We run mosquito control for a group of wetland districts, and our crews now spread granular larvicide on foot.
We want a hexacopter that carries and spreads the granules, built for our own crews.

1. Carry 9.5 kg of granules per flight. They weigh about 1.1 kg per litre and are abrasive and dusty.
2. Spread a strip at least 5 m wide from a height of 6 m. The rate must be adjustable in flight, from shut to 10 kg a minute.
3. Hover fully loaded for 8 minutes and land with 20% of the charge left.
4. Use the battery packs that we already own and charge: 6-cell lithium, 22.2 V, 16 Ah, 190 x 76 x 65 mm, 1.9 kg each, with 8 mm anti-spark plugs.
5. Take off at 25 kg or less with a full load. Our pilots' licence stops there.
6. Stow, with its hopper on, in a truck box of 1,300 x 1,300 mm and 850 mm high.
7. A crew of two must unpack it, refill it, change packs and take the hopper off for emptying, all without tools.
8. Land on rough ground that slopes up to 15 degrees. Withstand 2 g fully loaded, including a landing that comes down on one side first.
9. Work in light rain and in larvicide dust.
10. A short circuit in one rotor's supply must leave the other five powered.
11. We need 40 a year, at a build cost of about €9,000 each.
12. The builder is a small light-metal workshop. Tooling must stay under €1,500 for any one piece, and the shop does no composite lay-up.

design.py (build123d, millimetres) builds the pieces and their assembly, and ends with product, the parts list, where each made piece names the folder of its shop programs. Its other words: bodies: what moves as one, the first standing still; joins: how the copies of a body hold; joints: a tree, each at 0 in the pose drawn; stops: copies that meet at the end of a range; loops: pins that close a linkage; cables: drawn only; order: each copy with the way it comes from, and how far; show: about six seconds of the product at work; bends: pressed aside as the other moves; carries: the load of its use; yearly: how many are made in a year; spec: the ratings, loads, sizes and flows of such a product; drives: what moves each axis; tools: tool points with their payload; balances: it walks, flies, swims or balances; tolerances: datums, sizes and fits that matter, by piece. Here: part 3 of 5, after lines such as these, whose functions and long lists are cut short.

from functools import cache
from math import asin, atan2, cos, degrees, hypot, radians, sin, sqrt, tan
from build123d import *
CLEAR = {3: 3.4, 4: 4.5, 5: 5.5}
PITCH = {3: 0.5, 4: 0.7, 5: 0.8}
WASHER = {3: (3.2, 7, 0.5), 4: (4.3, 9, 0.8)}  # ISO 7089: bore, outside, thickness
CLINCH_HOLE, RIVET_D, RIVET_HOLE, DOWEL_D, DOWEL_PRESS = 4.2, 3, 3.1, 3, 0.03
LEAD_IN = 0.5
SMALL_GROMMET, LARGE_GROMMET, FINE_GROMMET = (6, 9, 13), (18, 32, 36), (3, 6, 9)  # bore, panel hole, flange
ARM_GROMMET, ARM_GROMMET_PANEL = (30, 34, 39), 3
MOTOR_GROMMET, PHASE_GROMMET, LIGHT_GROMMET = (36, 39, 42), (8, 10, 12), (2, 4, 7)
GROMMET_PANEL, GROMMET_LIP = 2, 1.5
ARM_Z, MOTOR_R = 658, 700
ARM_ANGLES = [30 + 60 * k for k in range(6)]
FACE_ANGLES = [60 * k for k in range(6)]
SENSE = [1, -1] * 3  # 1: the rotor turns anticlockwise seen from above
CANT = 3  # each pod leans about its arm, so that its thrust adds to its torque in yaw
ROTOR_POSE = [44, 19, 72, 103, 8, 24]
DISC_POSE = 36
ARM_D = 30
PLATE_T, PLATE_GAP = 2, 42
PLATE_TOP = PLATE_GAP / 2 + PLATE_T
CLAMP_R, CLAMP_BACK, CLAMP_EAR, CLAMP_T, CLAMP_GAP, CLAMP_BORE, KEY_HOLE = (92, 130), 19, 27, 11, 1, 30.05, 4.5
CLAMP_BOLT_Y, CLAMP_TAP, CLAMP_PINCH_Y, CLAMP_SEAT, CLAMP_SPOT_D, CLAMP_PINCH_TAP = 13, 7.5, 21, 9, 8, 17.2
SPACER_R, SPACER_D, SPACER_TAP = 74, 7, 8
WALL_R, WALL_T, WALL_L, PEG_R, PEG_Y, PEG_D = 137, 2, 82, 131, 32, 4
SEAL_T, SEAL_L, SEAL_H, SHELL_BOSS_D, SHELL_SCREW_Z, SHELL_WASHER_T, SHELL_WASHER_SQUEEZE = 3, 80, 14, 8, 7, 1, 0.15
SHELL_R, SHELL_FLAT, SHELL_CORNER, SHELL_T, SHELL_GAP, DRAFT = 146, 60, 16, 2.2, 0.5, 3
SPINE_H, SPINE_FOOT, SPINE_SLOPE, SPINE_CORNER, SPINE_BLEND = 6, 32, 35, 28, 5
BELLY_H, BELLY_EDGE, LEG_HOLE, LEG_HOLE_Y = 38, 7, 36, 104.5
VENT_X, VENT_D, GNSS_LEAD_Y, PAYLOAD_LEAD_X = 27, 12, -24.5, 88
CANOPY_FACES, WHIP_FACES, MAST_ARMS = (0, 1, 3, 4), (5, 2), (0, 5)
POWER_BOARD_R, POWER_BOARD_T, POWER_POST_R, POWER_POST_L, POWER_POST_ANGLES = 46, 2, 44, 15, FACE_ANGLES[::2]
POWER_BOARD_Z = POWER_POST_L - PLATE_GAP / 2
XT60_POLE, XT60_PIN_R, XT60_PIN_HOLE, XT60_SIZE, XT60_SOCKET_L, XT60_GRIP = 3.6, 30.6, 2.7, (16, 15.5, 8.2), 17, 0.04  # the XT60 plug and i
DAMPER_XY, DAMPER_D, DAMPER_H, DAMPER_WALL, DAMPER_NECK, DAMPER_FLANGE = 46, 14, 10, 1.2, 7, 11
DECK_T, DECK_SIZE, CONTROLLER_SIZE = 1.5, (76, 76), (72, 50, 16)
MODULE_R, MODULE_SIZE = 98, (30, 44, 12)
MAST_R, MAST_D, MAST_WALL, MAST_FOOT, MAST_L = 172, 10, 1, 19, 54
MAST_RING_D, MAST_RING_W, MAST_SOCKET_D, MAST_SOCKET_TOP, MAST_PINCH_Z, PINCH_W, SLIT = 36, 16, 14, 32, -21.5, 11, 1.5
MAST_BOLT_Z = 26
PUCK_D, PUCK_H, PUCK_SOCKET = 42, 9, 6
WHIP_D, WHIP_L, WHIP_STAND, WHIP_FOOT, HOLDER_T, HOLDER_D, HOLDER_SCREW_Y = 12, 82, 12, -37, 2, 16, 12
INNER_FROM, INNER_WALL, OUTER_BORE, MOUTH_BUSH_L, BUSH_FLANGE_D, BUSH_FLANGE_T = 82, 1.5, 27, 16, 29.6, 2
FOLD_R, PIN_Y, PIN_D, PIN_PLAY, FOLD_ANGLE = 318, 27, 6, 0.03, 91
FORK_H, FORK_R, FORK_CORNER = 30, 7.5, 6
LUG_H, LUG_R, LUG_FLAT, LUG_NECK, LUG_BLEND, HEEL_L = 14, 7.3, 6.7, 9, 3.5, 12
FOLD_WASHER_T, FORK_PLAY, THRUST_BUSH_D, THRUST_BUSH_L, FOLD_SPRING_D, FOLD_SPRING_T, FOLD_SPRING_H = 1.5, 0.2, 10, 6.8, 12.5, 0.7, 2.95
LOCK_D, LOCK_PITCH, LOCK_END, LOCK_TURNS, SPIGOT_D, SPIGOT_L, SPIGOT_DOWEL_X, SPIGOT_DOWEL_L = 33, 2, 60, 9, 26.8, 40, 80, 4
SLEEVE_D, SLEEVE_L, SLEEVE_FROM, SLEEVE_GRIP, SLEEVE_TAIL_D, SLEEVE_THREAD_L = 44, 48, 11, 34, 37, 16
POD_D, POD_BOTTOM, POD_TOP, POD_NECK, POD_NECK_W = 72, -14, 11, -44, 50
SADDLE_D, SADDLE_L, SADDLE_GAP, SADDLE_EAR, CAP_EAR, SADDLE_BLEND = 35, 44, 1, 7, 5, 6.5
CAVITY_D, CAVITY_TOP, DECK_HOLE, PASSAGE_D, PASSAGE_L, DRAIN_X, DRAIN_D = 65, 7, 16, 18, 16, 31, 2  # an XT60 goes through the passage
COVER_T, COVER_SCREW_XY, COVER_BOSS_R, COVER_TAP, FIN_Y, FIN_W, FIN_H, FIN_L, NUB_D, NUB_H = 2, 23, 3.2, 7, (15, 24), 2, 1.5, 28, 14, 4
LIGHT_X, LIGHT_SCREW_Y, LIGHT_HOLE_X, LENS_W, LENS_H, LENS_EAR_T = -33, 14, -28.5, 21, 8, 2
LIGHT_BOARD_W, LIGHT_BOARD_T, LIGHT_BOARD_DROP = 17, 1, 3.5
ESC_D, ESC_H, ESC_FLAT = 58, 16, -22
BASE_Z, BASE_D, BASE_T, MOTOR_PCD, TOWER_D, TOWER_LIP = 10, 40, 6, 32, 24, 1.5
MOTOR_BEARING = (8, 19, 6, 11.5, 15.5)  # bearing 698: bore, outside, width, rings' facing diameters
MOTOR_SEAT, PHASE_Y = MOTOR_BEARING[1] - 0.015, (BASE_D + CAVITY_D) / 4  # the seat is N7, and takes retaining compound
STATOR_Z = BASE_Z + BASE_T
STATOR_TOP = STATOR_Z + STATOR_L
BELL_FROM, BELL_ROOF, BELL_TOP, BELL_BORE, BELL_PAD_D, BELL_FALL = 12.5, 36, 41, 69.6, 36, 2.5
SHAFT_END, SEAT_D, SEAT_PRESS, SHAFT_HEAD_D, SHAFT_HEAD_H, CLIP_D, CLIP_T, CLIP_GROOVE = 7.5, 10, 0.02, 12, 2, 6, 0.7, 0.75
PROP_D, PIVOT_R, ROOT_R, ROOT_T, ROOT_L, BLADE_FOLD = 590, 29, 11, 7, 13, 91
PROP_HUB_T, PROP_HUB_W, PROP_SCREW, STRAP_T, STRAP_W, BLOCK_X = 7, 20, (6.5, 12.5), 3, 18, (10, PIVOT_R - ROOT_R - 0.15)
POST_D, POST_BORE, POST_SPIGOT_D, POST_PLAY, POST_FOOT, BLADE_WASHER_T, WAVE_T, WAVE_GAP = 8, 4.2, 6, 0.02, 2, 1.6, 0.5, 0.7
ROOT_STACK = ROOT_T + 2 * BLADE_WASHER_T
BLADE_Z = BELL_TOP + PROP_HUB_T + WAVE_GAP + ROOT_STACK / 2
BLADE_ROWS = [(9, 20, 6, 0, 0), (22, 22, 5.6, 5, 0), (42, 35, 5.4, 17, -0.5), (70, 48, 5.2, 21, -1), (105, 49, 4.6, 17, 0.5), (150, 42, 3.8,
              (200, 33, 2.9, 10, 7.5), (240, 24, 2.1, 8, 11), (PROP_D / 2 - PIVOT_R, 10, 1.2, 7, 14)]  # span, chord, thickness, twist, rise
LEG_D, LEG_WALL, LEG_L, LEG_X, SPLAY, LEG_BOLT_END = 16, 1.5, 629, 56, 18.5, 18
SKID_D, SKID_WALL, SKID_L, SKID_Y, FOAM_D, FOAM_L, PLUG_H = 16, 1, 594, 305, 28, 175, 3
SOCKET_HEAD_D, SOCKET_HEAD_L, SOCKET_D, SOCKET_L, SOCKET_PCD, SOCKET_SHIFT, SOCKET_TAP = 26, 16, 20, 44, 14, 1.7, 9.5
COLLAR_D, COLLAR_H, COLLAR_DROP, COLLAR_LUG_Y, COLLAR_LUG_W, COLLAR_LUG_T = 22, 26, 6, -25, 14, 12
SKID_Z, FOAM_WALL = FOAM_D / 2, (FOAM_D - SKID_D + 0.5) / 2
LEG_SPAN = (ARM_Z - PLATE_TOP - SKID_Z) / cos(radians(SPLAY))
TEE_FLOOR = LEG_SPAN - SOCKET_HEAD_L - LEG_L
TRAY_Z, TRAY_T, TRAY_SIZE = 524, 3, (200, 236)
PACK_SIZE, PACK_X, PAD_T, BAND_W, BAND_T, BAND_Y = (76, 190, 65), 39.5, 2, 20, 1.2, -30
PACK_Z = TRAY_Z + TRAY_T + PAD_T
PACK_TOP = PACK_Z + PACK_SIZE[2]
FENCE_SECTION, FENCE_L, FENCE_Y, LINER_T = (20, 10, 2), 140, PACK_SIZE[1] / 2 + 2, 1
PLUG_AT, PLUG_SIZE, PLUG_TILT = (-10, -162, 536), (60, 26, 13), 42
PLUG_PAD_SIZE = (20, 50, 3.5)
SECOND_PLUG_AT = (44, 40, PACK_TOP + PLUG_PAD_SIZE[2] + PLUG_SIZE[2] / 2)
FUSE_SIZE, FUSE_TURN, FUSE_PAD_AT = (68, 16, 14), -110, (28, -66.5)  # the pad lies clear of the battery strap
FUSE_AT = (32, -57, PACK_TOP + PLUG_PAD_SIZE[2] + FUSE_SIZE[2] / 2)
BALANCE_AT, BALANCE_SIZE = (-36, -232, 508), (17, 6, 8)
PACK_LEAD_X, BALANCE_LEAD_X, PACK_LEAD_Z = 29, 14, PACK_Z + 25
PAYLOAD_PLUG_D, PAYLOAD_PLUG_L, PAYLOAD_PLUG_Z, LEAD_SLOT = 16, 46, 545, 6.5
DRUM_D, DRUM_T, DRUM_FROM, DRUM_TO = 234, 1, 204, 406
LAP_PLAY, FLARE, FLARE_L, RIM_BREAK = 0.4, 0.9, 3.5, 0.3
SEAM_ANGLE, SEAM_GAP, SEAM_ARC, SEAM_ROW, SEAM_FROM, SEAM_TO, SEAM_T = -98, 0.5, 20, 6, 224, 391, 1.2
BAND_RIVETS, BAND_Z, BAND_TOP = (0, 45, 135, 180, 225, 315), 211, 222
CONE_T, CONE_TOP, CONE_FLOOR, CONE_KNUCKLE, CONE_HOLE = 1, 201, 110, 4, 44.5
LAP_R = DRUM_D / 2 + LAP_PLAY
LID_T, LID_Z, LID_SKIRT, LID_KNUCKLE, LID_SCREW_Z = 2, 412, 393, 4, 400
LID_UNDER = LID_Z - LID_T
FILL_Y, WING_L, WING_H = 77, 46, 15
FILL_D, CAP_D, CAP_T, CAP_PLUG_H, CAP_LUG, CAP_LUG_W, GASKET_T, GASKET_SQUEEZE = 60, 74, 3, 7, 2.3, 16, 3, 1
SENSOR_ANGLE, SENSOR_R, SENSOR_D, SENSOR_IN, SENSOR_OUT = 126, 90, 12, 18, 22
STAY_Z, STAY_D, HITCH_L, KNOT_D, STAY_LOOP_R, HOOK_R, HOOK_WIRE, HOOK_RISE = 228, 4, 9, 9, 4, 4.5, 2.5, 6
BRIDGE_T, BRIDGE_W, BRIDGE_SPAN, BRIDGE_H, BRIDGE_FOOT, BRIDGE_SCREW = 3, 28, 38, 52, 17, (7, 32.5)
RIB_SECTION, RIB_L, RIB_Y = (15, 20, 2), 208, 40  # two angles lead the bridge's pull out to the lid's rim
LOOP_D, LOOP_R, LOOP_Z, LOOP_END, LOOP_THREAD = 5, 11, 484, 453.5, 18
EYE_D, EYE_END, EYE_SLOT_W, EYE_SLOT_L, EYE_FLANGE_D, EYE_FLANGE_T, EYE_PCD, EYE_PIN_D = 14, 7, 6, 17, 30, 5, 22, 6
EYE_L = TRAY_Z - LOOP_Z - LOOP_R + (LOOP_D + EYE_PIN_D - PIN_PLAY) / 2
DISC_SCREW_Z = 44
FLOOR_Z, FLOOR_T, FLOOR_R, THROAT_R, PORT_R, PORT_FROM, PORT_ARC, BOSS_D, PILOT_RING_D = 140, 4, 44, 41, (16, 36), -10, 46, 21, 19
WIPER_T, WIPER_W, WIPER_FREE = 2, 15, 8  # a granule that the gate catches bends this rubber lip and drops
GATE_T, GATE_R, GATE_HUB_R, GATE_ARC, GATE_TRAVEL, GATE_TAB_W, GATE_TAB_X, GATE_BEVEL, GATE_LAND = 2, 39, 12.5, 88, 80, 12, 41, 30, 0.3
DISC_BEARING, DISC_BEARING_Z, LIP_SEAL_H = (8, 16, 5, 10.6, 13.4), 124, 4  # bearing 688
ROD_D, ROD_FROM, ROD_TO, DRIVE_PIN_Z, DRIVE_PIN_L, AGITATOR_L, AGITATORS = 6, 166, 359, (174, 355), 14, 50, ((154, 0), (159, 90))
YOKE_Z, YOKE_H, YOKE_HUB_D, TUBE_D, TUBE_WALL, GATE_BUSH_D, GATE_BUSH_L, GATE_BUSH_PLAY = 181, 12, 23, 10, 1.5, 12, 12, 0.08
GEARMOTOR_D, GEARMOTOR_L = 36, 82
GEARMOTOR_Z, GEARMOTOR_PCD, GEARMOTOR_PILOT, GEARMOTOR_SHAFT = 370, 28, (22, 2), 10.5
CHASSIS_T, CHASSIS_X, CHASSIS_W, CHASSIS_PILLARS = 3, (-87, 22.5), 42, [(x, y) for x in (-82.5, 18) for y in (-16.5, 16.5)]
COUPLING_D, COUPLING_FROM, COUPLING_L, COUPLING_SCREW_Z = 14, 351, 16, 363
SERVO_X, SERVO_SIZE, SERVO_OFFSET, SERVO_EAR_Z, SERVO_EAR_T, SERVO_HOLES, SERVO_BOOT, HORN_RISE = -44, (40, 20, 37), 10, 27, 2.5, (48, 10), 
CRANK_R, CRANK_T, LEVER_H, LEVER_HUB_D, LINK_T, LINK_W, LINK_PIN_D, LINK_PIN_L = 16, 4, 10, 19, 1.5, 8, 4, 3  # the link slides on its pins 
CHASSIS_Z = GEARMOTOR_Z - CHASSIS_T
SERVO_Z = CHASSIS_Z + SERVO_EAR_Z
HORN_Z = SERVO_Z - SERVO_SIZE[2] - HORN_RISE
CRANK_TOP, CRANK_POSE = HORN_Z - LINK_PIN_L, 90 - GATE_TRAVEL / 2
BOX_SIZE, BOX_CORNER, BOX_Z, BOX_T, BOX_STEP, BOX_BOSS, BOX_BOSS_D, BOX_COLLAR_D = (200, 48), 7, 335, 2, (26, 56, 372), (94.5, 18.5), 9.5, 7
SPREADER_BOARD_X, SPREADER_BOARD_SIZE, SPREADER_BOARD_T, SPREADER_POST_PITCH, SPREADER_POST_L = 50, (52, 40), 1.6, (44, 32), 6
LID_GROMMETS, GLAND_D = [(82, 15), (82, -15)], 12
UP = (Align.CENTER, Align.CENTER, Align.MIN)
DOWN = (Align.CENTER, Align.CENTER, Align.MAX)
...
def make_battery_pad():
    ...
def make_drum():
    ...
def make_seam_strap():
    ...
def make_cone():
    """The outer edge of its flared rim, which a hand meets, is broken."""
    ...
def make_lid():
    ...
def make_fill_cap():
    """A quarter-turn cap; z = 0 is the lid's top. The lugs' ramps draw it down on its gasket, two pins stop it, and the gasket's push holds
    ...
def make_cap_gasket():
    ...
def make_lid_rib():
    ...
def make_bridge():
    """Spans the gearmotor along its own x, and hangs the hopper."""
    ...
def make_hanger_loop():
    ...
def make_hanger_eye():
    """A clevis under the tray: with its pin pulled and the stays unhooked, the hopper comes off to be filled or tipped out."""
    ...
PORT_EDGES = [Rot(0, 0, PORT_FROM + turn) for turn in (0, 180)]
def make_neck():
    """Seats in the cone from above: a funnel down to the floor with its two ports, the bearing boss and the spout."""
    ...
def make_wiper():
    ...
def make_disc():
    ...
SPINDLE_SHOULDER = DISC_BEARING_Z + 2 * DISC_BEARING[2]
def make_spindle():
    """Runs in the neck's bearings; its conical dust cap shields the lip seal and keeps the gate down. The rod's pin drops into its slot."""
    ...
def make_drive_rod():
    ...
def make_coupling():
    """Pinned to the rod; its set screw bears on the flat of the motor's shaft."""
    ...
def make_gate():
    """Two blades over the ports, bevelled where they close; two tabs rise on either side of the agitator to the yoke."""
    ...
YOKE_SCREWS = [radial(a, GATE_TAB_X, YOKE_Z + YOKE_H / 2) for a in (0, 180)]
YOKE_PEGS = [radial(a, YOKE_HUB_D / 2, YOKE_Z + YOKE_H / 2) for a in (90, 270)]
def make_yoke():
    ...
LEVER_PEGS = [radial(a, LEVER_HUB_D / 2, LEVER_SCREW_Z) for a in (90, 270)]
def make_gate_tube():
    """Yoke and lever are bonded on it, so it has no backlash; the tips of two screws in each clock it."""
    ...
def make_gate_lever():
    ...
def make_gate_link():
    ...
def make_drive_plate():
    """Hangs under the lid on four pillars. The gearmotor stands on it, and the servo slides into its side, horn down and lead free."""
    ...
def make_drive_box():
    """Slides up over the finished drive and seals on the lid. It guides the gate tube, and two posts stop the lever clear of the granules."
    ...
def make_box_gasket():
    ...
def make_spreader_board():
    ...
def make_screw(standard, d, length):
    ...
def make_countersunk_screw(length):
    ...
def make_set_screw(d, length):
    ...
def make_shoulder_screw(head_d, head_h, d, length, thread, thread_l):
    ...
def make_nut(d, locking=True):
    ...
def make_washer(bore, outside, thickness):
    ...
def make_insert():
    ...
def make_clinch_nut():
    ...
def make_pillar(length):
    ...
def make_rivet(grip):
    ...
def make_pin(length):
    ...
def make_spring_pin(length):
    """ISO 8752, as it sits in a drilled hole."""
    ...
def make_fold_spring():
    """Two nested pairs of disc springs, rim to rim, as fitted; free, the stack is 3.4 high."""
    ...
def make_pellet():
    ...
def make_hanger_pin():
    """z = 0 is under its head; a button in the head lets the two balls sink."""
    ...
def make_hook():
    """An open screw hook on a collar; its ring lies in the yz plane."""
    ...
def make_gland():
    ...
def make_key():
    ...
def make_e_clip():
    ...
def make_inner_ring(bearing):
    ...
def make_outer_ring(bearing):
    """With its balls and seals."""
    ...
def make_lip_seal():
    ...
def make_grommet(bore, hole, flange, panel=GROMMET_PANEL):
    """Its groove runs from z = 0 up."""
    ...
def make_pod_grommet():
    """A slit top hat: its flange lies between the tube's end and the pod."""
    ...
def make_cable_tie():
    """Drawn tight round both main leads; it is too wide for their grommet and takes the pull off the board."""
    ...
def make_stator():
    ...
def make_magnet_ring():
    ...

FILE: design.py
def blade_section(span, chord, thickness, twist, rise):
    """A cambered aerofoil across the blade, its nose toward +y."""
    camber = 0.04 * (chord - BLADE_ROWS[0][1])
    stations = (0.97, 0.75, 0.5, 0.28, 0.1, 0.02)
    half = lambda u: 5 * thickness * (0.297 * sqrt(u) - 0.126 * u - 0.352 * u ** 2 + 0.284 * u ** 3 - 0.102 * u ** 4) + 0.2
    spot = lambda u, side: (chord * (0.42 - u), 4 * camber * u * (1 - u) + side * half(u))
    line = [spot(u, 1) for u in stations] + [(0.42 * chord, 0)] + [spot(u, -1) for u in stations[::-1]]
    with BuildSketch(Plane(origin=(span, 0, rise), x_dir=(0, *polar(1, twist)), z_dir=(1, 0, 0))) as section:
        with BuildLine():
            Spline(*line)
            Line(line[-1], line[0])
        make_face()
    return section.sketch


@cache
def make_blade():
    """For a rotor that turns anticlockwise seen from above."""
    sections = [blade_section(*row) for row in BLADE_ROWS]
    with BuildPart() as blade:
        loft(sections)
        with BuildSketch():
            Circle(ROOT_R)
            Rectangle(ROOT_L, 2 * ROOT_R, align=(Align.MIN, Align.CENTER))
        extrude(amount=ROOT_T / 2, both=True)
        Hole(POST_D / 2 + 0.1)
    return blade.part


def make_mirrored_blade():
    blade = make_blade()
    with BuildPart() as mirrored:
        mirror(blade, Plane.XZ)
    return mirrored.part


def make_case(size, corner=3, sockets=0):
    """A closed electronic unit; sockets are let into both ends."""
    with BuildPart() as case:
        with BuildSketch():
            RectangleRounded(size[0], size[1], corner)
        extrude(amount=size[2])
        chamfer(case.edges().group_by(Axis.Z)[-1], 1)
        if sockets:
            with Locations((0, 0, size[2] / 2)), GridLocations(size[0], 11, 2, sockets):
                Box(3, 8, 4, mode=CUT)
    return case.part


def make_xt60_socket():
    with BuildPart() as socket:
        Box(XT60_SOCKET_L, *XT60_SIZE[1:], align=(Align.MAX, Align.CENTER, Align.MIN))
        with Locations((0, 0, XT60_SIZE[2] / 2)):
            Box(14, XT60_SIZE[1] - 2, XT60_SIZE[2] - 2, mode=CUT)
    return socket.part


def make_xt60_plug():
    with BuildPart() as plug:
        Box(*XT60_SIZE, align=(Align.MIN, Align.CENTER, Align.MIN))
        with Locations((0, 0, XT60_SIZE[2] / 2)):
            Box(14, XT60_SIZE[1] - 2 + XT60_GRIP, XT60_SIZE[2] - 2 + XT60_GRIP)
        chamfer(plug.edges().filter_by(Axis.X).group_by(Axis.Y)[0] + plug.edges().filter_by(Axis.X).group_by(Axis.Y)[1], 0.6)
    return plug.part


def make_main_plug():
    """Both halves, mated."""
    with BuildPart() as plug:
        Box(*PLUG_SIZE)
        chamfer(plug.edges().filter_by(Axis.X), 2.5)
        with GridLocations(5, 1, 7, 1), Locations((0, 0, -PLUG_SIZE[2] / 2), (0, 0, PLUG_SIZE[2] / 2)):
            Box(1.5, 12, 1.2, mode=CUT)
    return plug.part


def make_main_fuse():
    """Bolted between the lugs of two leads, in its sleeve."""
    with BuildPart() as fuse:
        Box(*FUSE_SIZE)
        chamfer(fuse.edges().filter_by(Axis.X), 2.5)
    return fuse.part


def make_plug_pad():
    """Hook and loop, mated: one keeps the first pack's plug on that pack, one the main fuse."""
    with BuildPart() as pad:
        Box(*PLUG_PAD_SIZE, align=UP)
    return pad.part


def make_fence_liner():
    """Keeps the packs off the fence's metal."""
    with BuildPart() as liner:
        Box(FENCE_L, LINER_T, FENCE_SECTION[1], align=(Align.CENTER, Align.MAX, Align.MIN))
    return liner.part


def make_balance_plug():
    with BuildPart() as plug:
        Box(*BALANCE_SIZE, align=UP)
        with Locations((0, -BALANCE_SIZE[1] / 2, 0)), GridLocations(BALANCE_SIZE[0] - 4, 1, 2, 1):
            Box(1, 1.6, BALANCE_SIZE[2], align=UP)
    return plug.part


def make_speed_controller():
    """The round kind that is sold for a motor's foot, its capacitors potted in; the leads leave by its flat."""
    with BuildPart() as controller:
        Cylinder(ESC_D / 2, ESC_H, align=UP)
        split(bisect_by=Plane.YZ.offset(ESC_FLAT), keep=Keep.TOP)
        chamfer(controller.edges().group_by(Axis.Z)[-1], LEAD_IN)
    return controller.part


def make_payload_plug():
    """Both halves, mated, with the coupling ring between them."""
    side = [(0, 0), (PAYLOAD_PLUG_D / 2 - 2, 0), (PAYLOAD_PLUG_D / 2 - 1, 8), (PAYLOAD_PLUG_D / 2 - 1, 17), (PAYLOAD_PLUG_D / 2, 17)]
    section = half_section(side + [(r, PAYLOAD_PLUG_L - z) for r, z in side[::-1]])
    with BuildPart() as plug:
        revolve(section, Axis.Z)
    return plug.part


def make_damper():
    """A hollow ball with a neck at each end, which is pulled through plate and deck."""
    with BuildPart() as damper:
        with Locations((0, 0, DAMPER_H / 2)):
            Sphere(DAMPER_D / 2)
            Box(DAMPER_D, DAMPER_D, DAMPER_H, mode=Mode.INTERSECT)
        with Locations((0, 0, -PLATE_T)):
            Cylinder(DAMPER_NECK / 2, PLATE_T + DAMPER_H + DECK_T, align=UP)
        with Locations((0, 0, -PLATE_T - GROMMET_LIP), (0, 0, DAMPER_H + DECK_T)):
            Cylinder(DAMPER_FLANGE / 2, GROMMET_LIP, align=UP)
        with BuildPart(mode=CUT), Locations((0, 0, DAMPER_H / 2)):
            Sphere(DAMPER_D / 2 - DAMPER_WALL)
            Box(DAMPER_D, DAMPER_D, DAMPER_H - 2 * DAMPER_WALL, mode=Mode.INTERSECT)
        Hole(DAMPER_NECK / 2 - DAMPER_WALL)
    return damper.part


HOOKS = [radial(angle, LAP_R + CONE_T, BAND_Z) for angle in STAY_ANGLES]
HITCHES = [Rot(0, 0, turn) * Pos(x, leg_y(STAY_Z), STAY_Z) * Rot(SPLAY, 0, 0) for turn, x in LEG_PLACES]
STAY_ENDS = [(hitch.inverse() * hook * Pos(0, 0, HOOK_RISE + HOOK_R - (HOOK_WIRE + STAY_D) / 2 + 0.1)).position for hitch, hook in zip(HITCHES, HOOKS)]


def make_stay():
    """A cord hitched round a leg, whose axis is z; its loop drops over a hook on the hopper's band. It steadies the hopper and carries none of its weight."""
    end, turns = STAY_ENDS[0], LEG_D / 2 + STAY_D / 2 - 0.1
    run = Rot(0, 90 - degrees(atan2(end.Z, hypot(end.X, end.Y))), 0)
    with BuildPart() as stay:
        with BuildSketch(Plane.XZ):
            with Locations((turns, 0)):
                SlotOverall(HITCH_L, STAY_D, rotation=90)
        revolve(axis=Axis.Z)
        with Locations(run * Pos(0, 0, turns)):
            Cylinder(STAY_D / 2 - 0.1, end.length - turns - 2 * STAY_LOOP_R, align=UP)
        with Locations(run * Pos(0, 0, turns + KNOT_D / 2 + 1), run * Pos(0, 0, end.length - 2 * STAY_LOOP_R - KNOT_D / 2 + 1)):
            Sphere(KNOT_D / 2)
        with Locations(run * Pos(0, 0, end.length - STAY_LOOP_R) * Rot(90, 0, 0)):
            Torus(STAY_LOOP_R, STAY_D / 2)
    return stay.part


def make_puck():
    """z = 0 is the top of its mast."""
    section = half_section([(0, 0), (MAST_D / 2 + 0.05, 0), (MAST_D / 2 + 0.05, -PUCK_SOCKET), (MAST_SOCKET_D / 2, -PUCK_SOCKET), (MAST_SOCKET_D / 2 + 2, -2), (PUCK_D / 2 - 1, -1),
                            (PUCK_D / 2, 0), (PUCK_D / 2, 3), (PUCK_D / 2 - 5, PUCK_H - 2), (0, PUCK_H - 1)])
    with BuildPart() as puck:
        revolve(section, Axis.Z)
    return puck.part


def make_whip():
    section = half_section([(0, 0), (WHIP_D / 2 - 1, 0), (WHIP_D / 2, 1), (WHIP_D / 2, 0.75 * WHIP_L), (WHIP_D / 4, WHIP_L - 2), (WHIP_D / 8, WHIP_L), (0, WHIP_L)])
    with BuildPart() as whip:
        revolve(section, Axis.Z)
    return whip.part


def make_vent():
    with BuildPart() as vent:
        Cylinder(VENT_D / 2 + 3, 5, align=UP)
        fillet(vent.edges().group_by(Axis.Z)[-1], 2)
        Cylinder(VENT_D / 2, 6, align=DOWN)
    return vent.part


def make_pack():
    with BuildPart() as pack:
        Box(*PACK_SIZE, align=UP)
        fillet(pack.edges(), 3)
    return pack.part


def make_battery_band():
    """Round one pack, its pad and the tray."""
    height = TRAY_T + PAD_T + PACK_SIZE[2]
    with BuildPart() as band:
        with BuildSketch(Plane.XZ):
            with Locations((0, height / 2)):
                RectangleRounded(PACK_SIZE[0] + 2 * BAND_T, height + 2 * BAND_T, BAND_T + 0.8)
                RectangleRounded(PACK_SIZE[0], height, 0.8, mode=CUT)
        extrude(amount=BAND_W / 2, both=True)
    return band.part


def make_gearmotor():
    """z = 0 is the gearbox's face."""
    with BuildPart() as motor:
        Cylinder(GEARMOTOR_D / 2, GEARMOTOR_L, align=UP)
        chamfer(motor.edges().group_by(Axis.Z)[-1], 1.5)
        Cylinder(GEARMOTOR_PILOT[0] / 2, GEARMOTOR_PILOT[1], align=DOWN)
        with Locations((0, 0, 6)):
            Cylinder(ROD_D / 2 + 0.03, 6 + GEARMOTOR_PILOT[1], align=DOWN, mode=CUT)
            with Locations(*GEARMOTOR_SCREWS):
                Cylinder(3 / 2, 6, align=DOWN, mode=CUT)
    return motor.part


GEARMOTOR_FLAT = ROD_D / 2 - 0.5


def make_gearmotor_shaft():
    with BuildPart() as shaft:
        with Locations((0, 0, 6)):
            Cylinder(ROD_D / 2, GEARMOTOR_SHAFT + 6, align=DOWN)
        with Locations((0, GEARMOTOR_FLAT, -GEARMOTOR_PILOT[1] - 1)):
            Box(ROD_D, 1, GEARMOTOR_SHAFT, align=(Align.CENTER, Align.MIN, Align.MAX), mode=CUT)
    return shaft.part

def make_servo():
    """The standard case: 40 by 20, holes 48 by 10, the lead's boot low on its end; the origin lies under its output."""
    with BuildPart() as servo:
        with Locations((SERVO_OFFSET, 0)):
            Box(*SERVO_SIZE, align=UP)
            fillet(servo.edges().filter_by(Axis.Z), 1.5)
            with Locations((0, 0, SERVO_EAR_Z)):
                Box(SERVO_HOLES[0] + 7, SERVO_SIZE[1] - 2, SERVO_EAR_T, align=UP)
        with Locations(*SERVO_SCREWS):
            Hole(CLEAR[3] / 2)
        with Locations((SERVO_OFFSET - SERVO_SIZE[0] / 2, 0, SERVO_BOOT[2])):
            Box(*SERVO_BOOT, align=(Align.MAX, Align.CENTER, Align.CENTER))
        with Locations((0, 0, SERVO_SIZE[2])):
            Cylinder(3.03, 4, align=DOWN, mode=CUT)
    return servo.part


def make_servo_horn():
    with BuildPart() as horn:
        with BuildSketch():
            Circle(6)
            with Locations((CRANK_R / 2, 0)):
                SlotCenterToCenter(CRANK_R, LINK_W)
            with Locations((CRANK_R, 0)):
                Circle(3 / 2, mode=CUT)
        extrude(amount=-CRANK_T)
        Cylinder(3, HORN_RISE + 4, align=DOWN)
    return horn.part


def make_sensor():
    """An M12 x 1 barrel between two nuts; its face lies inside the cone, z points out."""
    with BuildPart() as sensor:
        with Locations((0, 0, -SENSOR_IN)):
            Cylinder(SENSOR_D / 2, SENSOR_IN + SENSOR_OUT, align=UP)
    return sensor.part


def make_thin_nut():
    """ISO 4035 M12."""
    with BuildPart() as nut:
        with BuildSketch():
            RegularPolygon(18 / 2, 6, major_radius=False)
            Circle(SENSOR_D / 2, mode=CUT)
        extrude(amount=6)
    return nut.part


# ---------------------------------------------------------------- Where things stand
SIX = range(6)
FLIP = Rot(180, 0, 0)
ALONG_X = Rot(0, 90, 0)
HUB = Pos(0, 0, ARM_Z)
ARMS = [HUB * Rot(0, 0, a) for a in ARM_ANGLES]
FACES = [HUB * Rot(0, 0, a) for a in FACE_ANGLES]
FOLDS = [arm * Pos(FOLD_R, 0) for arm in ARMS]
PODS = [arm * Pos(MOTOR_R, 0) * Rot(sense * CANT, 0, 0) for arm, sense in zip(ARMS, SENSE)]
ROTORS = [pod * Rot(0, 0, pose - a) for pod, pose, a in zip(PODS, ROTOR_POSE, ARM_ANGLES)]
BLADES = [[rotor * Rot(0, 0, turn) * Pos(PIVOT_R, 0, BLADE_Z) for turn in (0, 180)] for rotor in ROTORS]
LENSES = [pod * Pos(LIGHT_X, 0, POD_BOTTOM - COVER_T) for pod in PODS]
RED_ARMS = (2, 3)
MASTS = [ARMS[k] * Pos(MAST_R, 0) for k in MAST_ARMS]
HOLDERS = [HUB * on_shell(FACE_ANGLES[k], -1) for k in WHIP_FACES]
WHIPS = [holder * WHIP_IN_HOLDER * Pos(0, 0, -7) for holder in HOLDERS]
SHELL_SEATS = [HUB * on_shell(FACE_ANGLES[k], 1) for k in CANOPY_FACES] + [HUB * on_shell(FACE_ANGLES[k], -1) for k in SIX if k not in WHIP_FACES]
HOLDER_SEATS = [holder * Pos(0, y, HOLDER_T) for holder in HOLDERS for _, y in HOLDER_SCREW_SPOTS]
VENT = HUB * on_dome(0, VENT_X, SPINE_H)
DECK_Z = PLATE_TOP + DAMPER_H
MODULES = [face * Pos(MODULE_R, 0, PLATE_TOP) for face in FACES]
XT60S = [arm * Pos(POWER_BOARD_R, 0, POWER_BOARD_Z + POWER_BOARD_T) for arm in ARMS]
SKIDS = [Rot(0, 0, turn) * Pos(0, SKID_Y, SKID_Z) * Rot(SPLAY, 0, 0) for turn in (0, 180)]
SKID_ENDS = [skid * Rot(0, side * 90, 0) * Pos(0, 0, SKID_L / 2) for skid in SKIDS for side in (-1, 1)]
LEGS = [skid * Pos(x, 0) for skid in SKIDS for x in (-LEG_X, LEG_X)]
LEG_BOLTS = [leg * Pos(0, 0, z) * Rot(0, 90 if x > 0 else -90, 0) for leg, (_, x) in zip(LEGS, LEG_PLACES) for z in (TEE_FLOOR + LEG_BOLT_END, LEG_SPAN + SOCKET_BOLT_Z)]
COLLARS = [Rot(0, 0, turn) * Pos(x, leg_y(TRAY_Z), TRAY_Z) for turn, x in LEG_PLACES]
COLLAR_BOLTS = [collar * COLLAR_ON_LEG * Rot(0, 90 if x > 0 else -90, 0) for collar, (_, x) in zip(COLLARS, LEG_PLACES)]
LUG_SEATS = [collar * Pos(0, COLLAR_LUG_Y, -COLLAR_LUG_T) * FLIP for collar in COLLARS]
HALVES = [Rot(0, 0, turn) for turn in (0, 180)]
MAIN_PLUGS = [Pos(SECOND_PLUG_AT) * Rot(0, 0, -90), Pos(PLUG_AT) * Rot(PLUG_TILT, 0, 0) * Rot(0, 0, 90)]
MAIN_FUSE = Pos(FUSE_AT) * Rot(0, 0, FUSE_TURN)
BALANCE_PLUGS = [Pos(BALANCE_LEAD_X, SECOND_PLUG_AT[1], PACK_TOP + BALANCE_SIZE[1] / 2) * Rot(-90, 0, 0), Pos(BALANCE_AT)]
PAYLOAD_PLUG = Pos(PAYLOAD_LEAD_X, 0, PAYLOAD_PLUG_Z)
LID = Pos(0, 0, LID_Z)
SERVO = Pos(SERVO_X, 0, SERVO_Z) * Rot(0, 180, 0)
GEARMOTOR = Pos(0, 0, GEARMOTOR_Z)
CRANK = Pos(0, 0, CRANK_TOP) * Rot(0, 0, CRANK_POSE)
CRANK_PIN = Pos(*polar(CRANK_R, CRANK_POSE), CRANK_TOP)
DISC = Rot(0, 0, DISC_POSE)
SPREADER_BOARD = Pos(SPREADER_BOARD_X, 0, LID_Z - SPREADER_POST_L) * FLIP
SENSOR = on_cone(SENSOR_ANGLE, SENSOR_R)
RIVET_PLACES = [radial(a, DRUM_D / 2 + SEAM_T, z) for a, z in SEAM_RIVETS] + [radial(a, LAP_R + CONE_T, BAND_Z) for a in BAND_RIVETS]


def at(place, x=0, y=0, z=0):
    """A point given in a placed frame."""
    return [round(v, 3) for v in (place * Pos(x, y, z)).position]


def way(place, x=0, y=0, z=0):
    """A direction given in a placed frame."""
    return [round(v, 5) for v in ((place * Pos(x, y, z)).position - place.position).normalized()]


if __name__ == "__main__":
    cap3 = {n: make_screw("ISO4762", 3, n) for n in (10, 12, 16, 20, 25, 30)}
    cap4 = {n: make_screw("ISO4762", 4, n) for n in (8, 10, 16, 22, 25, 55)}
    button3 = {n: make_screw("ISO7380", 3, n) for n in (4, 6, 8, 10, 12)}
    button4, eye_screw, key, thin_nut = make_screw("ISO7380", 4, 16), make_countersunk_screw(8), make_key(), make_thin_nut()
    nut3, nut4, nut5, plain_nut, insert, clinch = make_nut(3), make_nut(4), make_nut(5), make_nut(5, False), make_insert(), make_clinch_nut()
    washer3, washer4 = make_washer(*WASHER[3]), make_washer(*WASHER[4])
    small_grommet, large_grommet, fine_grommet, light_grommet = (make_grommet(*size) for size in (SMALL_GROMMET, LARGE_GROMMET, FINE_GROMMET, LIGHT_GROMMET))
    arm_grommet, pod_grommet, phase_grommet = make_grommet(*ARM_GROMMET, ARM_GROMMET_PANEL), make_pod_grommet(), make_grommet(*PHASE_GROMMET, POD_TOP - CAVITY_TOP)
    clamp, spacer, side_wall, seam_gasket = make_arm_clamp(), make_hub_spacer(), make_side_wall(), make_seam_gasket()
    pillar, xt60_socket, xt60_plug, damper, module = make_pillar(POWER_POST_L), make_xt60_socket(), make_xt60_plug(), make_damper(), make_case(MODULE_SIZE, sockets=3)
    mast_clamp, mast, puck, holder, whip = make_mast_clamp(), make_mast(), make_puck(), make_whip_holder(), make_whip()
    inner_arm, mouth_bush, fixed_knuckle, outer_knuckle, sleeve = make_inner_arm(), make_mouth_bush(), make_fixed_knuckle(), make_outer_knuckle(), make_lock_sleeve()
    outer_arm, dowel, pellet, fold_pin = make_outer_arm(), make_pin(SPIGOT_DOWEL_L), make_pellet(), make_shoulder_screw(10, 4.5, PIN_D - PIN_PLAY, FORK_H, 5, 9.5)
    fold_washer, thrust_bush, fold_spring = make_fold_washer(), make_thrust_bush(), make_fold_spring()
    pod, pod_cap, pod_cover, lens, light_board, esc = make_pod(), make_pod_cap(), make_pod_cover(), make_light_lens(), make_light_board(), make_speed_controller()
    base, race_spacer, stator, magnets, bell, shaft, clip = make_motor_base(), make_race_spacer(), make_stator(), make_magnet_ring(), make_bell(), make_motor_shaft(), make_e_clip()
    motor_inner, motor_outer, disc_inner, disc_outer = (make(size) for size in (MOTOR_BEARING, DISC_BEARING) for make in (make_inner_ring, make_outer_ring))
    prop_hub, post, prop_strap, blade, mirrored_blade = make_propeller_hub(), make_blade_post(), make_propeller_strap(), make_blade(), make_mirrored_blade()
    blade_washer, wave_washer = (make_washer(8.4, 16, t) for t in (BLADE_WASHER_T, WAVE_T))
    socket, leg, tee, skid, foam, plug, collar = make_leg_socket(), make_leg(), make_tee(), make_skid(), make_skid_foam(), make_skid_plug(), make_leg_collar()
    fence, liner, pad, pack, band, main_plug, balance_plug = make_pack_fence(), make_fence_liner(), make_battery_pad(), make_pack(), make_battery_band(), make_main_plug(), make_balance_plug()
    plug_pad = make_plug_pad()
    rib, stay, hook, wiper, agitator, drive_pin = make_lid_rib(), make_stay(), make_hook(), make_wiper(), make_spring_pin(AGITATOR_L), make_spring_pin(DRIVE_PIN_L)
    seam_rivet, band_rivet, standoff = make_rivet(DRUM_T + SEAM_T), make_rivet(DRUM_T + LAP_PLAY + CONE_T), make_washer(3, CLINCH_HOLE, SPREADER_POST_L)
    link_pin, shell_washer = make_shoulder_screw(7, 2, LINK_PIN_D - PIN_PLAY, LINK_PIN_L, 3, CRANK_T), make_washer(3, 7, SHELL_WASHER_T)
    drive_pillar, gate_bush = make_pillar(LID_UNDER - GEARMOTOR_Z), make_washer(TUBE_D + GATE_BUSH_PLAY, GATE_BUSH_D, GATE_BUSH_L)
    motor_bearings = [Pos(0, 0, z) for z in (STATOR_TOP - MOTOR_BEARING[2], BASE_Z)]
    disc_bearings = [Pos(0, 0, DISC_BEARING_Z + k * DISC_BEARING[2]) for k in (0, 1)]
    both_plates = [Pos(0, 0, PLATE_TOP), Pos(0, 0, -PLATE_TOP) * FLIP]
    spring_seat = Pos(0, PIN_Y, LUG_STACK / 2 + THRUST_BUSH_L)

    assembly = Compound(children=[
        HUB * Pos(0, 0, -PLATE_TOP) * make_lower_plate(),  # Lower plate-1
        HUB * Pos(0, 0, PLATE_GAP / 2) * make_upper_plate(),  # Upper plate-1
        *[arm * Pos(r, 0) * Plane.YZ.location * clamp for arm in ARMS for r in CLAMP_R],  # Arm clamp
        *[arm * Pos(r, CLAMP_PINCH_Y, CLAMP_SEAT) * cap4[16] for arm in ARMS for r in CLAMP_R],  # Clamp screw
        *[arm * Pos(CLAMP_R[0], 0, PLATE_TOP) * button3[12] for arm in ARMS],  # Arm peg
        *[HUB * spot * side * cap4[8] for side in both_plates for spot in CLAMP_BOLTS],  # Plate screw
        *[face * Pos(SPACER_R, 0, -PLATE_GAP / 2) * spacer for face in FACES],  # Hub spacer
        *[face * Pos(SPACER_R, 0) * side * button3[8] for side in both_plates for face in FACES],  # Spacer screw
        *[face * side_wall for face in FACES],  # Side wall
        *[face * radial(0, WALL_R, 0) * seam_gasket for face in FACES],  # Seam gasket
        *[HUB * place * Pos(0, 0, -SHELL_T) * insert for pair in WALL_INSERTS for place in pair],  # Wall insert
        HUB * make_canopy(),  # Canopy-1
        HUB * make_belly(),  # Belly-1
        *[seat * shell_washer for seat in SHELL_SEATS],  # Shell washer
        *[seat * Pos(0, 0, SHELL_WASHER_T - SHELL_WASHER_SQUEEZE) * button3[8] for seat in SHELL_SEATS],  # Shell screw
        VENT * make_vent(),  # Breather vent-1
        *[arm * radial(0, SHELL_R - ARM_GROMMET_PANEL, 0) * arm_grommet for arm in ARMS],  # Arm grommet
        *[HUB * place * Pos(0, 0, -(SHELL_T + GROMMET_PANEL) / 2) * fine_grommet for place in GNSS_HOLES],  # Canopy grommet
        *[HUB * Pos(0, 0, z) * large_grommet for z in (-PLATE_TOP, -BELLY_H)],  # Main grommet
        *[HUB * Pos(x, y, z) * small_grommet for z in (-PLATE_TOP, -BELLY_H) for x, y in LEAD_HOLES],  # Grommet
        Pos(PAYLOAD_LEAD_X, 0, TRAY_Z + (TRAY_T - GROMMET_PANEL) / 2) * small_grommet,  # Grommet-7
        *[Pos(x, y, LID_UNDER) * fine_grommet for x, y in LID_GROMMETS],  # Lid grommet

        HUB * Pos(0, 0, POWER_BOARD_Z) * make_power_board(),  # Power board-1
        *[HUB * Pos(*spot, -PLATE_GAP / 2) * pillar for spot in ring_of(POWER_POST_R, POWER_POST_ANGLES)],  # Board pillar
        *[HUB * Pos(*spot) * side * button3[8] for side in (Pos(0, 0, POWER_BOARD_Z + POWER_BOARD_T), both_plates[1]) for spot in ring_of(POWER_POST_R, POWER_POST_ANGLES)],  # Pillar screw
        HUB * Pos(0, 0, GROMMET_LIP - PLATE_GAP / 2) * make_cable_tie(),  # Cable tie-1
        *[place * xt60_socket for place in XT60S],  # Arm socket
        *[place * xt60_plug for place in XT60S],  # Arm plug
        *[HUB * Pos(x, y, PLATE_TOP) * damper for x, y in DAMPERS],  # Damper
        HUB * Pos(0, 0, DECK_Z) * make_controller_deck(),  # Controller deck-1
        HUB * Pos(0, 0, DECK_Z + DECK_T) * make_case(CONTROLLER_SIZE, sockets=4),  # Flight controller-1
        MODULES[0] * module,  # Payload converter-1
        MODULES[3] * module,  # Power module-1
        MODULES[1] * module,  # Bus hub-1
        MODULES[WHIP_FACES[0]] * module,  # Receiver-1
        MODULES[WHIP_FACES[1]] * module,  # Telemetry radio-1
        *[place * mast_clamp for place in MASTS],  # Mast clamp
        *[place * Pos(0, -PINCH_W / 2, MAST_PINCH_Z) * Rot(90, 0, 0) * cap3[16] for place in MASTS],  # Mast screw
        *[place * Pos(0, PINCH_W / 2, MAST_PINCH_Z) * Rot(-90, 0, 0) * nut3 for place in MASTS],  # Mast nut
        *[place * Pos(0, 0, MAST_FOOT) * mast for place in MASTS],  # Mast
        *[place * radial(-90, MAST_SOCKET_D / 2, MAST_BOLT_Z) * cap3[20] for place in MASTS],  # Mast bolt
        *[place * radial(90, MAST_SOCKET_D / 2, MAST_BOLT_Z) * nut3 for place in MASTS],  # Mast nut
        *[place * Pos(0, 0, MAST_FOOT + MAST_L) * puck for place in MASTS],  # Satellite antenna
        *[place * holder for place in HOLDERS],  # Whip holder
        *[seat * button3[8] for seat in HOLDER_SEATS],  # Holder screw
        *[place * whip for place in WHIPS],  # Whip antenna

        *[arm * Pos(INNER_FROM, 0) * ALONG_X * inner_arm for arm in ARMS],  # Inner arm
        *[arm * Pos(INNER_FROM, 0) * ALONG_X * mouth_bush for arm in ARMS],  # Mouth bush
        *[fold * fixed_knuckle for fold in FOLDS],  # Fixed knuckle
        *[fold * place * button3[4] for fold in FOLDS for place in BARREL_PEGS],  # Knuckle peg
        *[fold * spring_seat * Pos(0, 0, FOLD_SPRING_H) * fold_pin for fold in FOLDS],  # Fold pin
        *[fold * spring_seat * fold_spring for fold in FOLDS],  # Fold spring
        *[fold * Pos(0, PIN_Y, LUG_STACK / 2) * thrust_bush for fold in FOLDS],  # Thrust bush
        *[fold * Pos(0, PIN_Y, -FORK_H / 2) * FLIP * nut5 for fold in FOLDS],  # Fold nut
        *[fold * Pos(0, PIN_Y, z) * fold_washer for fold in FOLDS for z in (LUG_H / 2, -LUG_STACK / 2)],  # Fold washer
        *[fold * outer_knuckle for fold in FOLDS],  # Outer knuckle
        *[fold * key for fold in FOLDS],  # Lock key
        *[fold * PELLET_SEAT * pellet for fold in FOLDS],  # Lock pellet
        *[fold * Pos(SLEEVE_FROM, 0) * ALONG_X * sleeve for fold in FOLDS],  # Lock sleeve
        *[fold * Pos(LOCK_END, 0) * ALONG_X * outer_arm for fold in FOLDS],  # Outer arm
        *[fold * Pos(SPIGOT_DOWEL_X, 0) * radial(-90, ARM_D / 2 - 0.1 - SPIGOT_DOWEL_L, 0) * dowel for fold in FOLDS],  # Spigot dowel

        *[place * pod for place in PODS],  # Pod
        *[place * Pos(*CANT_PEGS[sense], -SADDLE_D / 2) * FLIP * button3[4] for place, sense in zip(PODS, SENSE)],  # Cant peg
        *[place * radial(0, POD_NECK, 0) * pod_grommet for place in PODS],  # Pod grommet
        *[place * Pos(0, PHASE_Y, CAVITY_TOP) * phase_grommet for place in PODS],  # Phase grommet
        *[place * Pos(LIGHT_HOLE_X, 0, POD_BOTTOM - COVER_T) * light_grommet for place in PODS],  # Light grommet
        *[place * pod_cap for place in PODS],  # Pod cap
        *[place * Pos(x, y, CAP_EAR) * cap3[10] for place in PODS for x, y in PINCH_SCREWS],  # Pinch screw
        *[place * Pos(0, 0, POD_BOTTOM) * pod_cover for place in PODS],  # Pod cover
        *[place * Pos(x, y, POD_BOTTOM - COVER_T) * FLIP * button3[8] for place in PODS for x, y in COVER_SCREWS],  # Cover screw
        *[place * Pos(0, 0, POD_BOTTOM) * esc for place in PODS],  # Speed controller
        *[LENSES[k] * lens for k in SIX if k not in RED_ARMS],  # Green lens
        *[LENSES[k] * lens for k in RED_ARMS],  # Red lens
        *[place * Pos(0, 0, LIGHT_BOARD_T - LIGHT_BOARD_DROP) * FLIP * light_board for place in LENSES],  # Light board
        *[place * Pos(x, y, POD_BOTTOM - COVER_T - LENS_EAR_T) * FLIP * button3[10] for place in PODS for x, y in LIGHT_SCREWS],  # Lens screw
        *[place * base for place in PODS],  # Motor base
        *[place * Pos(x, y, CAVITY_TOP) * FLIP * cap4[8] for place in PODS for x, y in MOTOR_SCREWS],  # Motor screw
        *[place * stator for place in PODS],  # Stator
        *[place * seat * motor_outer for place in PODS for seat in motor_bearings],  # Motor bearing outer ring
        *[place * seat * motor_inner for place in PODS for seat in motor_bearings],  # Motor bearing inner ring
        *[place * Pos(0, 0, BASE_Z + MOTOR_BEARING[2]) * race_spacer for place in PODS],  # Race spacer
        *[place * bell for place in ROTORS],  # Bell
        *[place * Pos(0, 0, STATOR_Z) * magnets for place in ROTORS],  # Magnet ring
        *[place * shaft for place in ROTORS],  # Motor shaft
        *[place * Pos(0, 0, BASE_Z - CLIP_T) * clip for place in ROTORS],  # Shaft clip
        *[place * Pos(0, 0, BELL_TOP) * prop_hub for place in ROTORS],  # Propeller hub
        *[place * Pos(x, y, BELL_TOP + PROP_HUB_T) * cap3[12] for place in ROTORS for x, y in PROP_SCREWS],  # Hub screw
        *[place * Pos(x, y, BELL_TOP + PROP_HUB_T) * post for place in ROTORS for x, y in PIVOTS],  # Blade post
        *[place * Pos(0, 0, BLADE_Z + ROOT_STACK / 2) * prop_strap for place in ROTORS],  # Propeller strap
        *[place * Pos(0, 0, ROOT_STACK / 2 + STRAP_T) * washer4 for pair in BLADES for place in pair],  # Strap washer
        *[place * Pos(0, 0, ROOT_STACK / 2 + STRAP_T + WASHER[4][2]) * cap4[22] for pair in BLADES for place in pair],  # Blade screw
        *[place * Pos(0, 0, z) * blade_washer for pair in BLADES for place in pair for z in (-ROOT_STACK / 2, ROOT_T / 2)],  # Blade washer
        *[place * Pos(0, 0, -ROOT_STACK / 2 - WAVE_GAP) * wave_washer for pair in BLADES for place in pair],  # Wave washer
        *[place * blade for pair in BLADES[0::2] for place in pair],  # Anticlockwise blade
        *[place * mirrored_blade for pair in BLADES[1::2] for place in pair],  # Clockwise blade

        *[place * Pos(0, 0, LEG_SPAN) * socket for place in LEGS],  # Leg socket
        *[HUB * top * Pos(x, y, -PLATE_GAP / 2) * cap4[10] for top in LEG_TOPS for x, y in SOCKET_SCREWS],  # Socket screw
        *[place * Pos(0, 0, TEE_FLOOR) * leg for place in LEGS],  # Leg
        *[place * tee for place in LEGS],  # Tee
        *[place * Pos(0, 0, SOCKET_D / 2) * cap3[25] for place in LEG_BOLTS],  # Leg bolt
        *[place * FLIP * Pos(0, 0, SOCKET_D / 2) * nut3 for place in LEG_BOLTS],  # Leg nut
        *[place * Rot(-90, 0, 0) * Pos(0, 0, SOCKET_D / 2) * cap3[25] for place in LEGS],  # Skid bolt
        *[place * Rot(90, 0, 0) * Pos(0, 0, SOCKET_D / 2) * nut3 for place in LEGS],  # Skid nut
        *[place * ALONG_X * Pos(0, 0, -SKID_L / 2) * skid for place in SKIDS],  # Skid
        *[place * Pos(0, 0, -FOAM_L) * foam for place in SKID_ENDS],  # Skid foam
        *[place * plug for place in SKID_ENDS],  # Skid plug
        *[place * collar for place in COLLARS],  # Leg collar
        *[place * side * Pos(0, 0, SOCKET_D / 2) * washer3 for side in (Pos(), FLIP) for place in COLLAR_BOLTS],  # Collar washer
        *[place * Pos(0, 0, SOCKET_D / 2 + WASHER[3][2]) * cap3[30] for place in COLLAR_BOLTS],  # Collar screw
        *[place * FLIP * Pos(0, 0, SOCKET_D / 2 + WASHER[3][2]) * nut3 for place in COLLAR_BOLTS],  # Collar nut
        *[seat * washer4 for seat in LUG_SEATS],  # Lug washer
        *[seat * Pos(0, 0, WASHER[4][2]) * cap4[25] for seat in LUG_SEATS],  # Lug screw
        *[place * Pos(0, COLLAR_LUG_Y, TRAY_T + FENCE_SECTION[2]) * nut4 for place in COLLARS],  # Lug nut
        Pos(0, 0, TRAY_Z) * make_tray(),  # Tray-1
        *[half * Pos(0, FENCE_Y, TRAY_Z + TRAY_T) * fence for half in HALVES],  # Pack fence
        *[half * Pos(0, FENCE_Y, TRAY_Z + TRAY_T) * liner for half in HALVES],  # Fence liner
        *[Pos(x, 0, TRAY_Z + TRAY_T) * pad for x in (PACK_X, -PACK_X)],  # Battery pad
        *[Pos(x, 0, PACK_Z) * pack for x in (PACK_X, -PACK_X)],  # Battery
        *[half * Pos(PACK_X, BAND_Y, TRAY_Z) * band for half in HALVES],  # Battery strap
        *[Pos(x, y, PACK_TOP) * plug_pad for x, y in (SECOND_PLUG_AT[:2], FUSE_PAD_AT)],  # Plug pad
        *[place * main_plug for place in MAIN_PLUGS],  # Main plug
        MAIN_FUSE * make_main_fuse(),  # Main fuse-1
        *[place * balance_plug for place in BALANCE_PLUGS],  # Balance plug
        PAYLOAD_PLUG * make_payload_plug(),  # Payload plug-1

        Pos() * make_drum(),  # Drum-1
        Pos() * make_seam_strap(),  # Seam strap-1
        Pos() * make_cone(),  # Cone-1
        *[place * seam_rivet for place in RIVET_PLACES[:len(SEAM_RIVETS)]],  # Seam rivet
        *[place * band_rivet for place in RIVET_PLACES[len(SEAM_RIVETS):]],  # Band rivet
        *[radial(a, DRUM_D / 2 - DRUM_T, z) * FLIP * clinch for a, z in DRUM_NUTS],  # Drum nut
        Pos() * make_lid(),  # Lid-1
        *[half * Pos(0, RIB_Y, LID_UNDER) * FLIP * rib for half in HALVES],  # Lid rib
        LID * Pos(PAYLOAD_LEAD_X, 0) * make_gland(),  # Lid gland-1
        Pos(PAYLOAD_LEAD_X, 0, LID_UNDER) * FLIP * Rot(0, 0, 30) * thin_nut,  # Gland nut-1
        *[radial(a, LAP_R + LID_T, LID_SCREW_Z) * button3[6] for a in ARM_ANGLES],  # Lid screw
        *[hitch * Rot(0, 0, degrees(atan2(end.Y, end.X))) * stay for hitch, end in zip(HITCHES, STAY_ENDS)],  # Stay
        *[place * hook for place in HOOKS],  # Stay hook
        LID * Pos(0, FILL_Y) * make_fill_cap(),  # Fill cap-1

        LID * Pos(0, FILL_Y, -GASKET_SQUEEZE) * make_cap_gasket(),  # Cap gasket-1
        LID * Rot(0, 0, 90) * make_bridge(),  # Bridge-1
        *[LID * Pos(x, y, BRIDGE_T) * button4 for x, y in BRIDGE_SCREWS],  # Bridge screw
        *[Pos(x, y, LID_UNDER - RIB_SECTION[2]) * FLIP * nut4 for x, y in BRIDGE_SCREWS],  # Bridge nut
        Rot(0, 0, 90) * make_hanger_loop(),  # Hanger loop-1
        *[LID * Pos(0, y, BRIDGE_H) * plain_nut for y in (-LOOP_R, LOOP_R)],  # Loop nut
        *[LID * Pos(0, y, BRIDGE_H - BRIDGE_T) * FLIP * nut5 for y in (-LOOP_R, LOOP_R)],  # Loop locknut
        Pos(0, 0, TRAY_Z) * make_hanger_eye(),  # Hanger eye-1
        *[Pos(x, y, TRAY_Z + TRAY_T) * eye_screw for x, y in EYE_SCREWS],  # Eye screw
        radial(0, EYE_D / 2, TRAY_Z - EYE_L) * make_hanger_pin(),  # Hanger pin-1
        SENSOR * make_sensor(),  # Empty sensor-1
        *[SENSOR * side * thin_nut for side in (Pos(0, 0, CONE_T), FLIP * Pos(0, 0, 0.3))],  # Sensor nut

        Pos() * make_neck(),  # Neck-1
        *[edge * Pos(sum(PORT_R) / 2, 0, FLOOR_Z - WIPER_T) * wiper for edge in PORT_EDGES],  # Wiper
        *[place * insert for place in NECK_SCREWS],  # Neck insert
        *[place * Pos(0, 0, CONE_T) * button3[6] for place in NECK_SCREWS],  # Neck screw
        *[seat * disc_outer for seat in disc_bearings],  # Disc bearing outer ring
        *[seat * disc_inner for seat in disc_bearings],  # Disc bearing inner ring
        Pos(0, 0, SPINDLE_SHOULDER) * make_lip_seal(),  # Lip seal-1
        DISC * make_spindle(),  # Spindle-1
        DISC * make_drive_rod(),  # Drive rod-1
        *[DISC * radial(a, -AGITATOR_L / 2, z) * agitator for z, a in AGITATORS],  # Agitator
        *[DISC * radial(0, -DRIVE_PIN_L / 2, z) * drive_pin for z in DRIVE_PIN_Z],  # Drive pin
        DISC * make_disc(),  # Disc-1
        Pos(0, 0, DISC_SCREW_Z) * FLIP * cap4[55],  # Disc screw-1
        DISC * make_coupling(),  # Coupling-1
        DISC * radial(90, GEARMOTOR_FLAT + 5, COUPLING_SCREW_Z) * make_set_screw(3, 5),  # Coupling screw-1
        Pos(0, 0, CHASSIS_Z) * make_drive_plate(),  # Drive plate-1
        *[GEARMOTOR * Pos(x, y) * drive_pillar for x, y in CHASSIS_PILLARS],  # Drive pillar
        *[Pos(x, y) * side * button3[8] for side in (Pos(0, 0, CHASSIS_Z) * FLIP, LID) for x, y in CHASSIS_PILLARS],  # Drive screw
        Pos(0, 0, LID_UNDER) * make_grommet(*MOTOR_GROMMET),  # Motor grommet-1
        GEARMOTOR * make_gearmotor(),  # Gearmotor-1
        GEARMOTOR * DISC * make_gearmotor_shaft(),  # Gearmotor shaft-1
        *[Pos(x, y, CHASSIS_Z) * FLIP * button3[8] for x, y in GEARMOTOR_SCREWS],  # Gearmotor screw
        Pos() * make_gate(),  # Gate-1
        Pos() * make_yoke(),  # Yoke-1
        *[place * insert for place in YOKE_SCREWS + YOKE_PEGS],  # Yoke insert
        *[place * Pos(0, 0, GATE_T) * button3[6] for place in YOKE_SCREWS],  # Yoke screw
        *[place * button3[8] for place in YOKE_PEGS],  # Tube screw
        Pos(0, 0, YOKE_Z) * make_gate_tube(),  # Gate tube-1
        CRANK * make_gate_lever(),  # Gate lever-1
        *[CRANK * place * button3[6] for place in LEVER_PEGS],  # Lever screw
        CRANK_PIN * Pos(0, 0, (LINK_PIN_L - LINK_T) / 2) * make_gate_link(),  # Gate link-1
        CRANK_PIN * Pos(0, 0, LINK_PIN_L) * link_pin,  # Link pin-1
        CRANK_PIN * Pos(SERVO_X, 0) * FLIP * link_pin,  # Link pin-2
        SERVO * make_servo(),  # Servo-1
        Pos(SERVO_X, 0, HORN_Z) * Rot(0, 0, CRANK_POSE) * FLIP * make_servo_horn(),  # Servo horn-1
        *[SERVO * Pos(x, y, SERVO_EAR_Z + SERVO_EAR_T) * button3[6] for x, y in SERVO_SCREWS],  # Servo screw
        Pos() * make_drive_box(),  # Drive box-1
        Pos(0, 0, LID_UNDER - GASKET_T) * make_box_gasket(),  # Box gasket-1
        Pos(0, 0, BOX_Z + BOX_T - GATE_BUSH_L) * gate_bush,  # Gate bush-1
        *[Pos(x, y, LID_UNDER) * insert for x, y in BOX_SCREWS],  # Box insert
        *[LID * Pos(x, y) * button3[6] for x, y in BOX_SCREWS],  # Box screw
        *[LID * Pos(SPREADER_BOARD_X + x, y) * FLIP * standoff for x, y in SPREADER_POSTS],  # Board standoff
        SPREADER_BOARD * make_spreader_board(),  # Spreader board-1
        *[SPREADER_BOARD * Pos(x, y, SPREADER_BOARD_T) * button3[6] for x, y in SPREADER_POSTS],  # Board screw
    ])


# ---------------------------------------------------------------- The product
def made(folder, material, finish, **more):
    return {"folder": folder, "material": material, "finish": finish, **more}


def unit(name, grams, finish, material="ABS", **more):
    return {"bought": name, "grams": grams, "finish": finish, "material": material, **more}


def thread(male, d, start, end, pitch=None):
    return {"male": male, "d": d, "pitch": pitch or PITCH[d], "from": list(start), "to": list(end)}


def of(name, k=0, count=1):
    """The copies of a piece that belong to the k-th of several like groups."""
    return [f"{name}-{k * count + i + 1}" for i in range(count)]


def every(name, count):
    return of(name, 0, count)


AL, STRONG_AL, SHEET_AL, INOX, NYLON = "aluminium 6061-T6", "aluminium 7075-T6", "aluminium 5052-H32", "stainless steel 304", "PA12"
BLACK_AL, BLACK, HOPPER_GREY, BLUE = "#1d1d20 anodised aluminium", "#1b1b1d plastic", "#3b3836 paint", "#0b7ccc plastic"
SERVO_NAME = "waterproof metal-geared servo 6 V 2 N m, standard case, with horn"
GEARMOTOR_NAME = "sealed planetary geared DC motor 36 mm, 12 V 32 W, 7:1, 1000 rpm at 0.2 N m"
MOTOR_NAME = "frameless outrunner motor 6218, 180 rpm/V, 44.4 V, 2 kW"
BLADE_NAME = "folding propeller blade 23 x 8.8 inch, carbon-filled nylon, "

# Stainless A2, against the larvicide's dust. A screw without a locknut is set with medium thread locker.
FASTENERS = {
    "ISO4762 M3x10": ["Pinch screw"], "ISO4762 M3x12": ["Hub screw"], "ISO4762 M3x16": ["Mast screw"], "ISO4762 M3x20": ["Mast bolt"], "ISO4762 M3x25": ["Leg bolt", "Skid bolt"],
    "ISO4762 M3x30": ["Collar screw"], "ISO4762 M4x8": ["Plate screw", "Motor screw"], "ISO4762 M4x10": ["Socket screw"], "ISO4762 M4x16": ["Clamp screw"], "ISO4762 M4x22": ["Blade screw"],
    "ISO4762 M4x25": ["Lug screw"], "ISO4762 M4x55": ["Disc screw"], "ISO7380 M3x4": ["Knuckle peg", "Cant peg"],
    "ISO7380 M3x6": ["Lid screw", "Neck screw", "Servo screw", "Yoke screw", "Box screw", "Board screw", "Lever screw"],
    "ISO7380 M3x8": ["Spacer screw", "Shell screw", "Holder screw", "Cover screw", "Pillar screw", "Tube screw", "Drive screw", "Gearmotor screw"], "ISO7380 M3x10": ["Lens screw"],
    "ISO7380 M3x12": ["Arm peg"], "ISO7380 M4x16": ["Bridge screw"], "ISO10642 M3x8": ["Eye screw"], "ISO4026 M3x5": ["Coupling screw"], "ISO2338 3x4": ["Spigot dowel"],
    "ISO7089 M3": ["Collar washer"], "ISO7089 M4": ["Lug washer", "Strap washer"], "DIN137 M8": ["Wave washer"],
    "ISO10511 M3": ["Mast nut", "Leg nut", "Skid nut", "Collar nut"], "ISO10511 M4": ["Lug nut", "Bridge nut"], "ISO7040 M5": ["Fold nut", "Loop locknut"], "ISO4032 M5": ["Loop nut"],
    "ISO4035 M12x1": ["Sensor nut"], "ISO4035 M12x1.5": ["Gland nut"],
}
STANDARD = {
    "NYLON M8": ["Blade washer"], "INSERT M3x4": ["Wall insert", "Neck insert", "Yoke insert", "Box insert"], "CLINCH M3": ["Drum nut"], "GLAND M12": ["Lid gland"],
    "STANDOFF M3x6": ["Board standoff"], "RIVET 3x2.2": ["Seam rivet"], "RIVET 3x2.4": ["Band rivet"], "DIN6799 6": ["Shaft clip"],
    "BEARING 698": ["Motor bearing outer ring", "Motor bearing inner ring"], "BEARING 688": ["Disc bearing outer ring", "Disc bearing inner ring"],
}

PIECES = {
    "Lower plate": made("lower_plate", STRONG_AL, BLACK_AL),
    "Upper plate": made("upper_plate", STRONG_AL, BLACK_AL),
    "Arm clamp": made("arm_clamp", AL, BLACK_AL),
    "Hub spacer": made("hub_spacer", "brass C360", "brass"),
    "Side wall": made("side_wall", NYLON, BLACK),
    "Seam gasket": made("seam_gasket", "foam", "black rubber"),
    "Canopy": made("canopy", "ASA", BLUE),
    "Belly": made("belly", "ASA", BLUE),
    "Controller deck": made("controller_deck", SHEET_AL, BLACK_AL),
    "Power board": made("power_board", "FR4", "green"),
    "Mast clamp": made("mast_clamp", NYLON, BLACK),
    "Mast": made("mast", AL, BLACK_AL),
    "Whip holder": made("whip_holder", NYLON, BLACK),
    "Inner arm": made("inner_arm", AL, BLACK_AL),
    "Mouth bush": made("mouth_bush", NYLON, BLACK),
    "Fixed knuckle": made("fixed_knuckle", AL, BLACK_AL),
    "Fold washer": made("fold_washer", "phenolic laminate", "#4a2f1c plastic"),
    "Thrust bush": made("thrust_bush", "brass C360", "brass"),
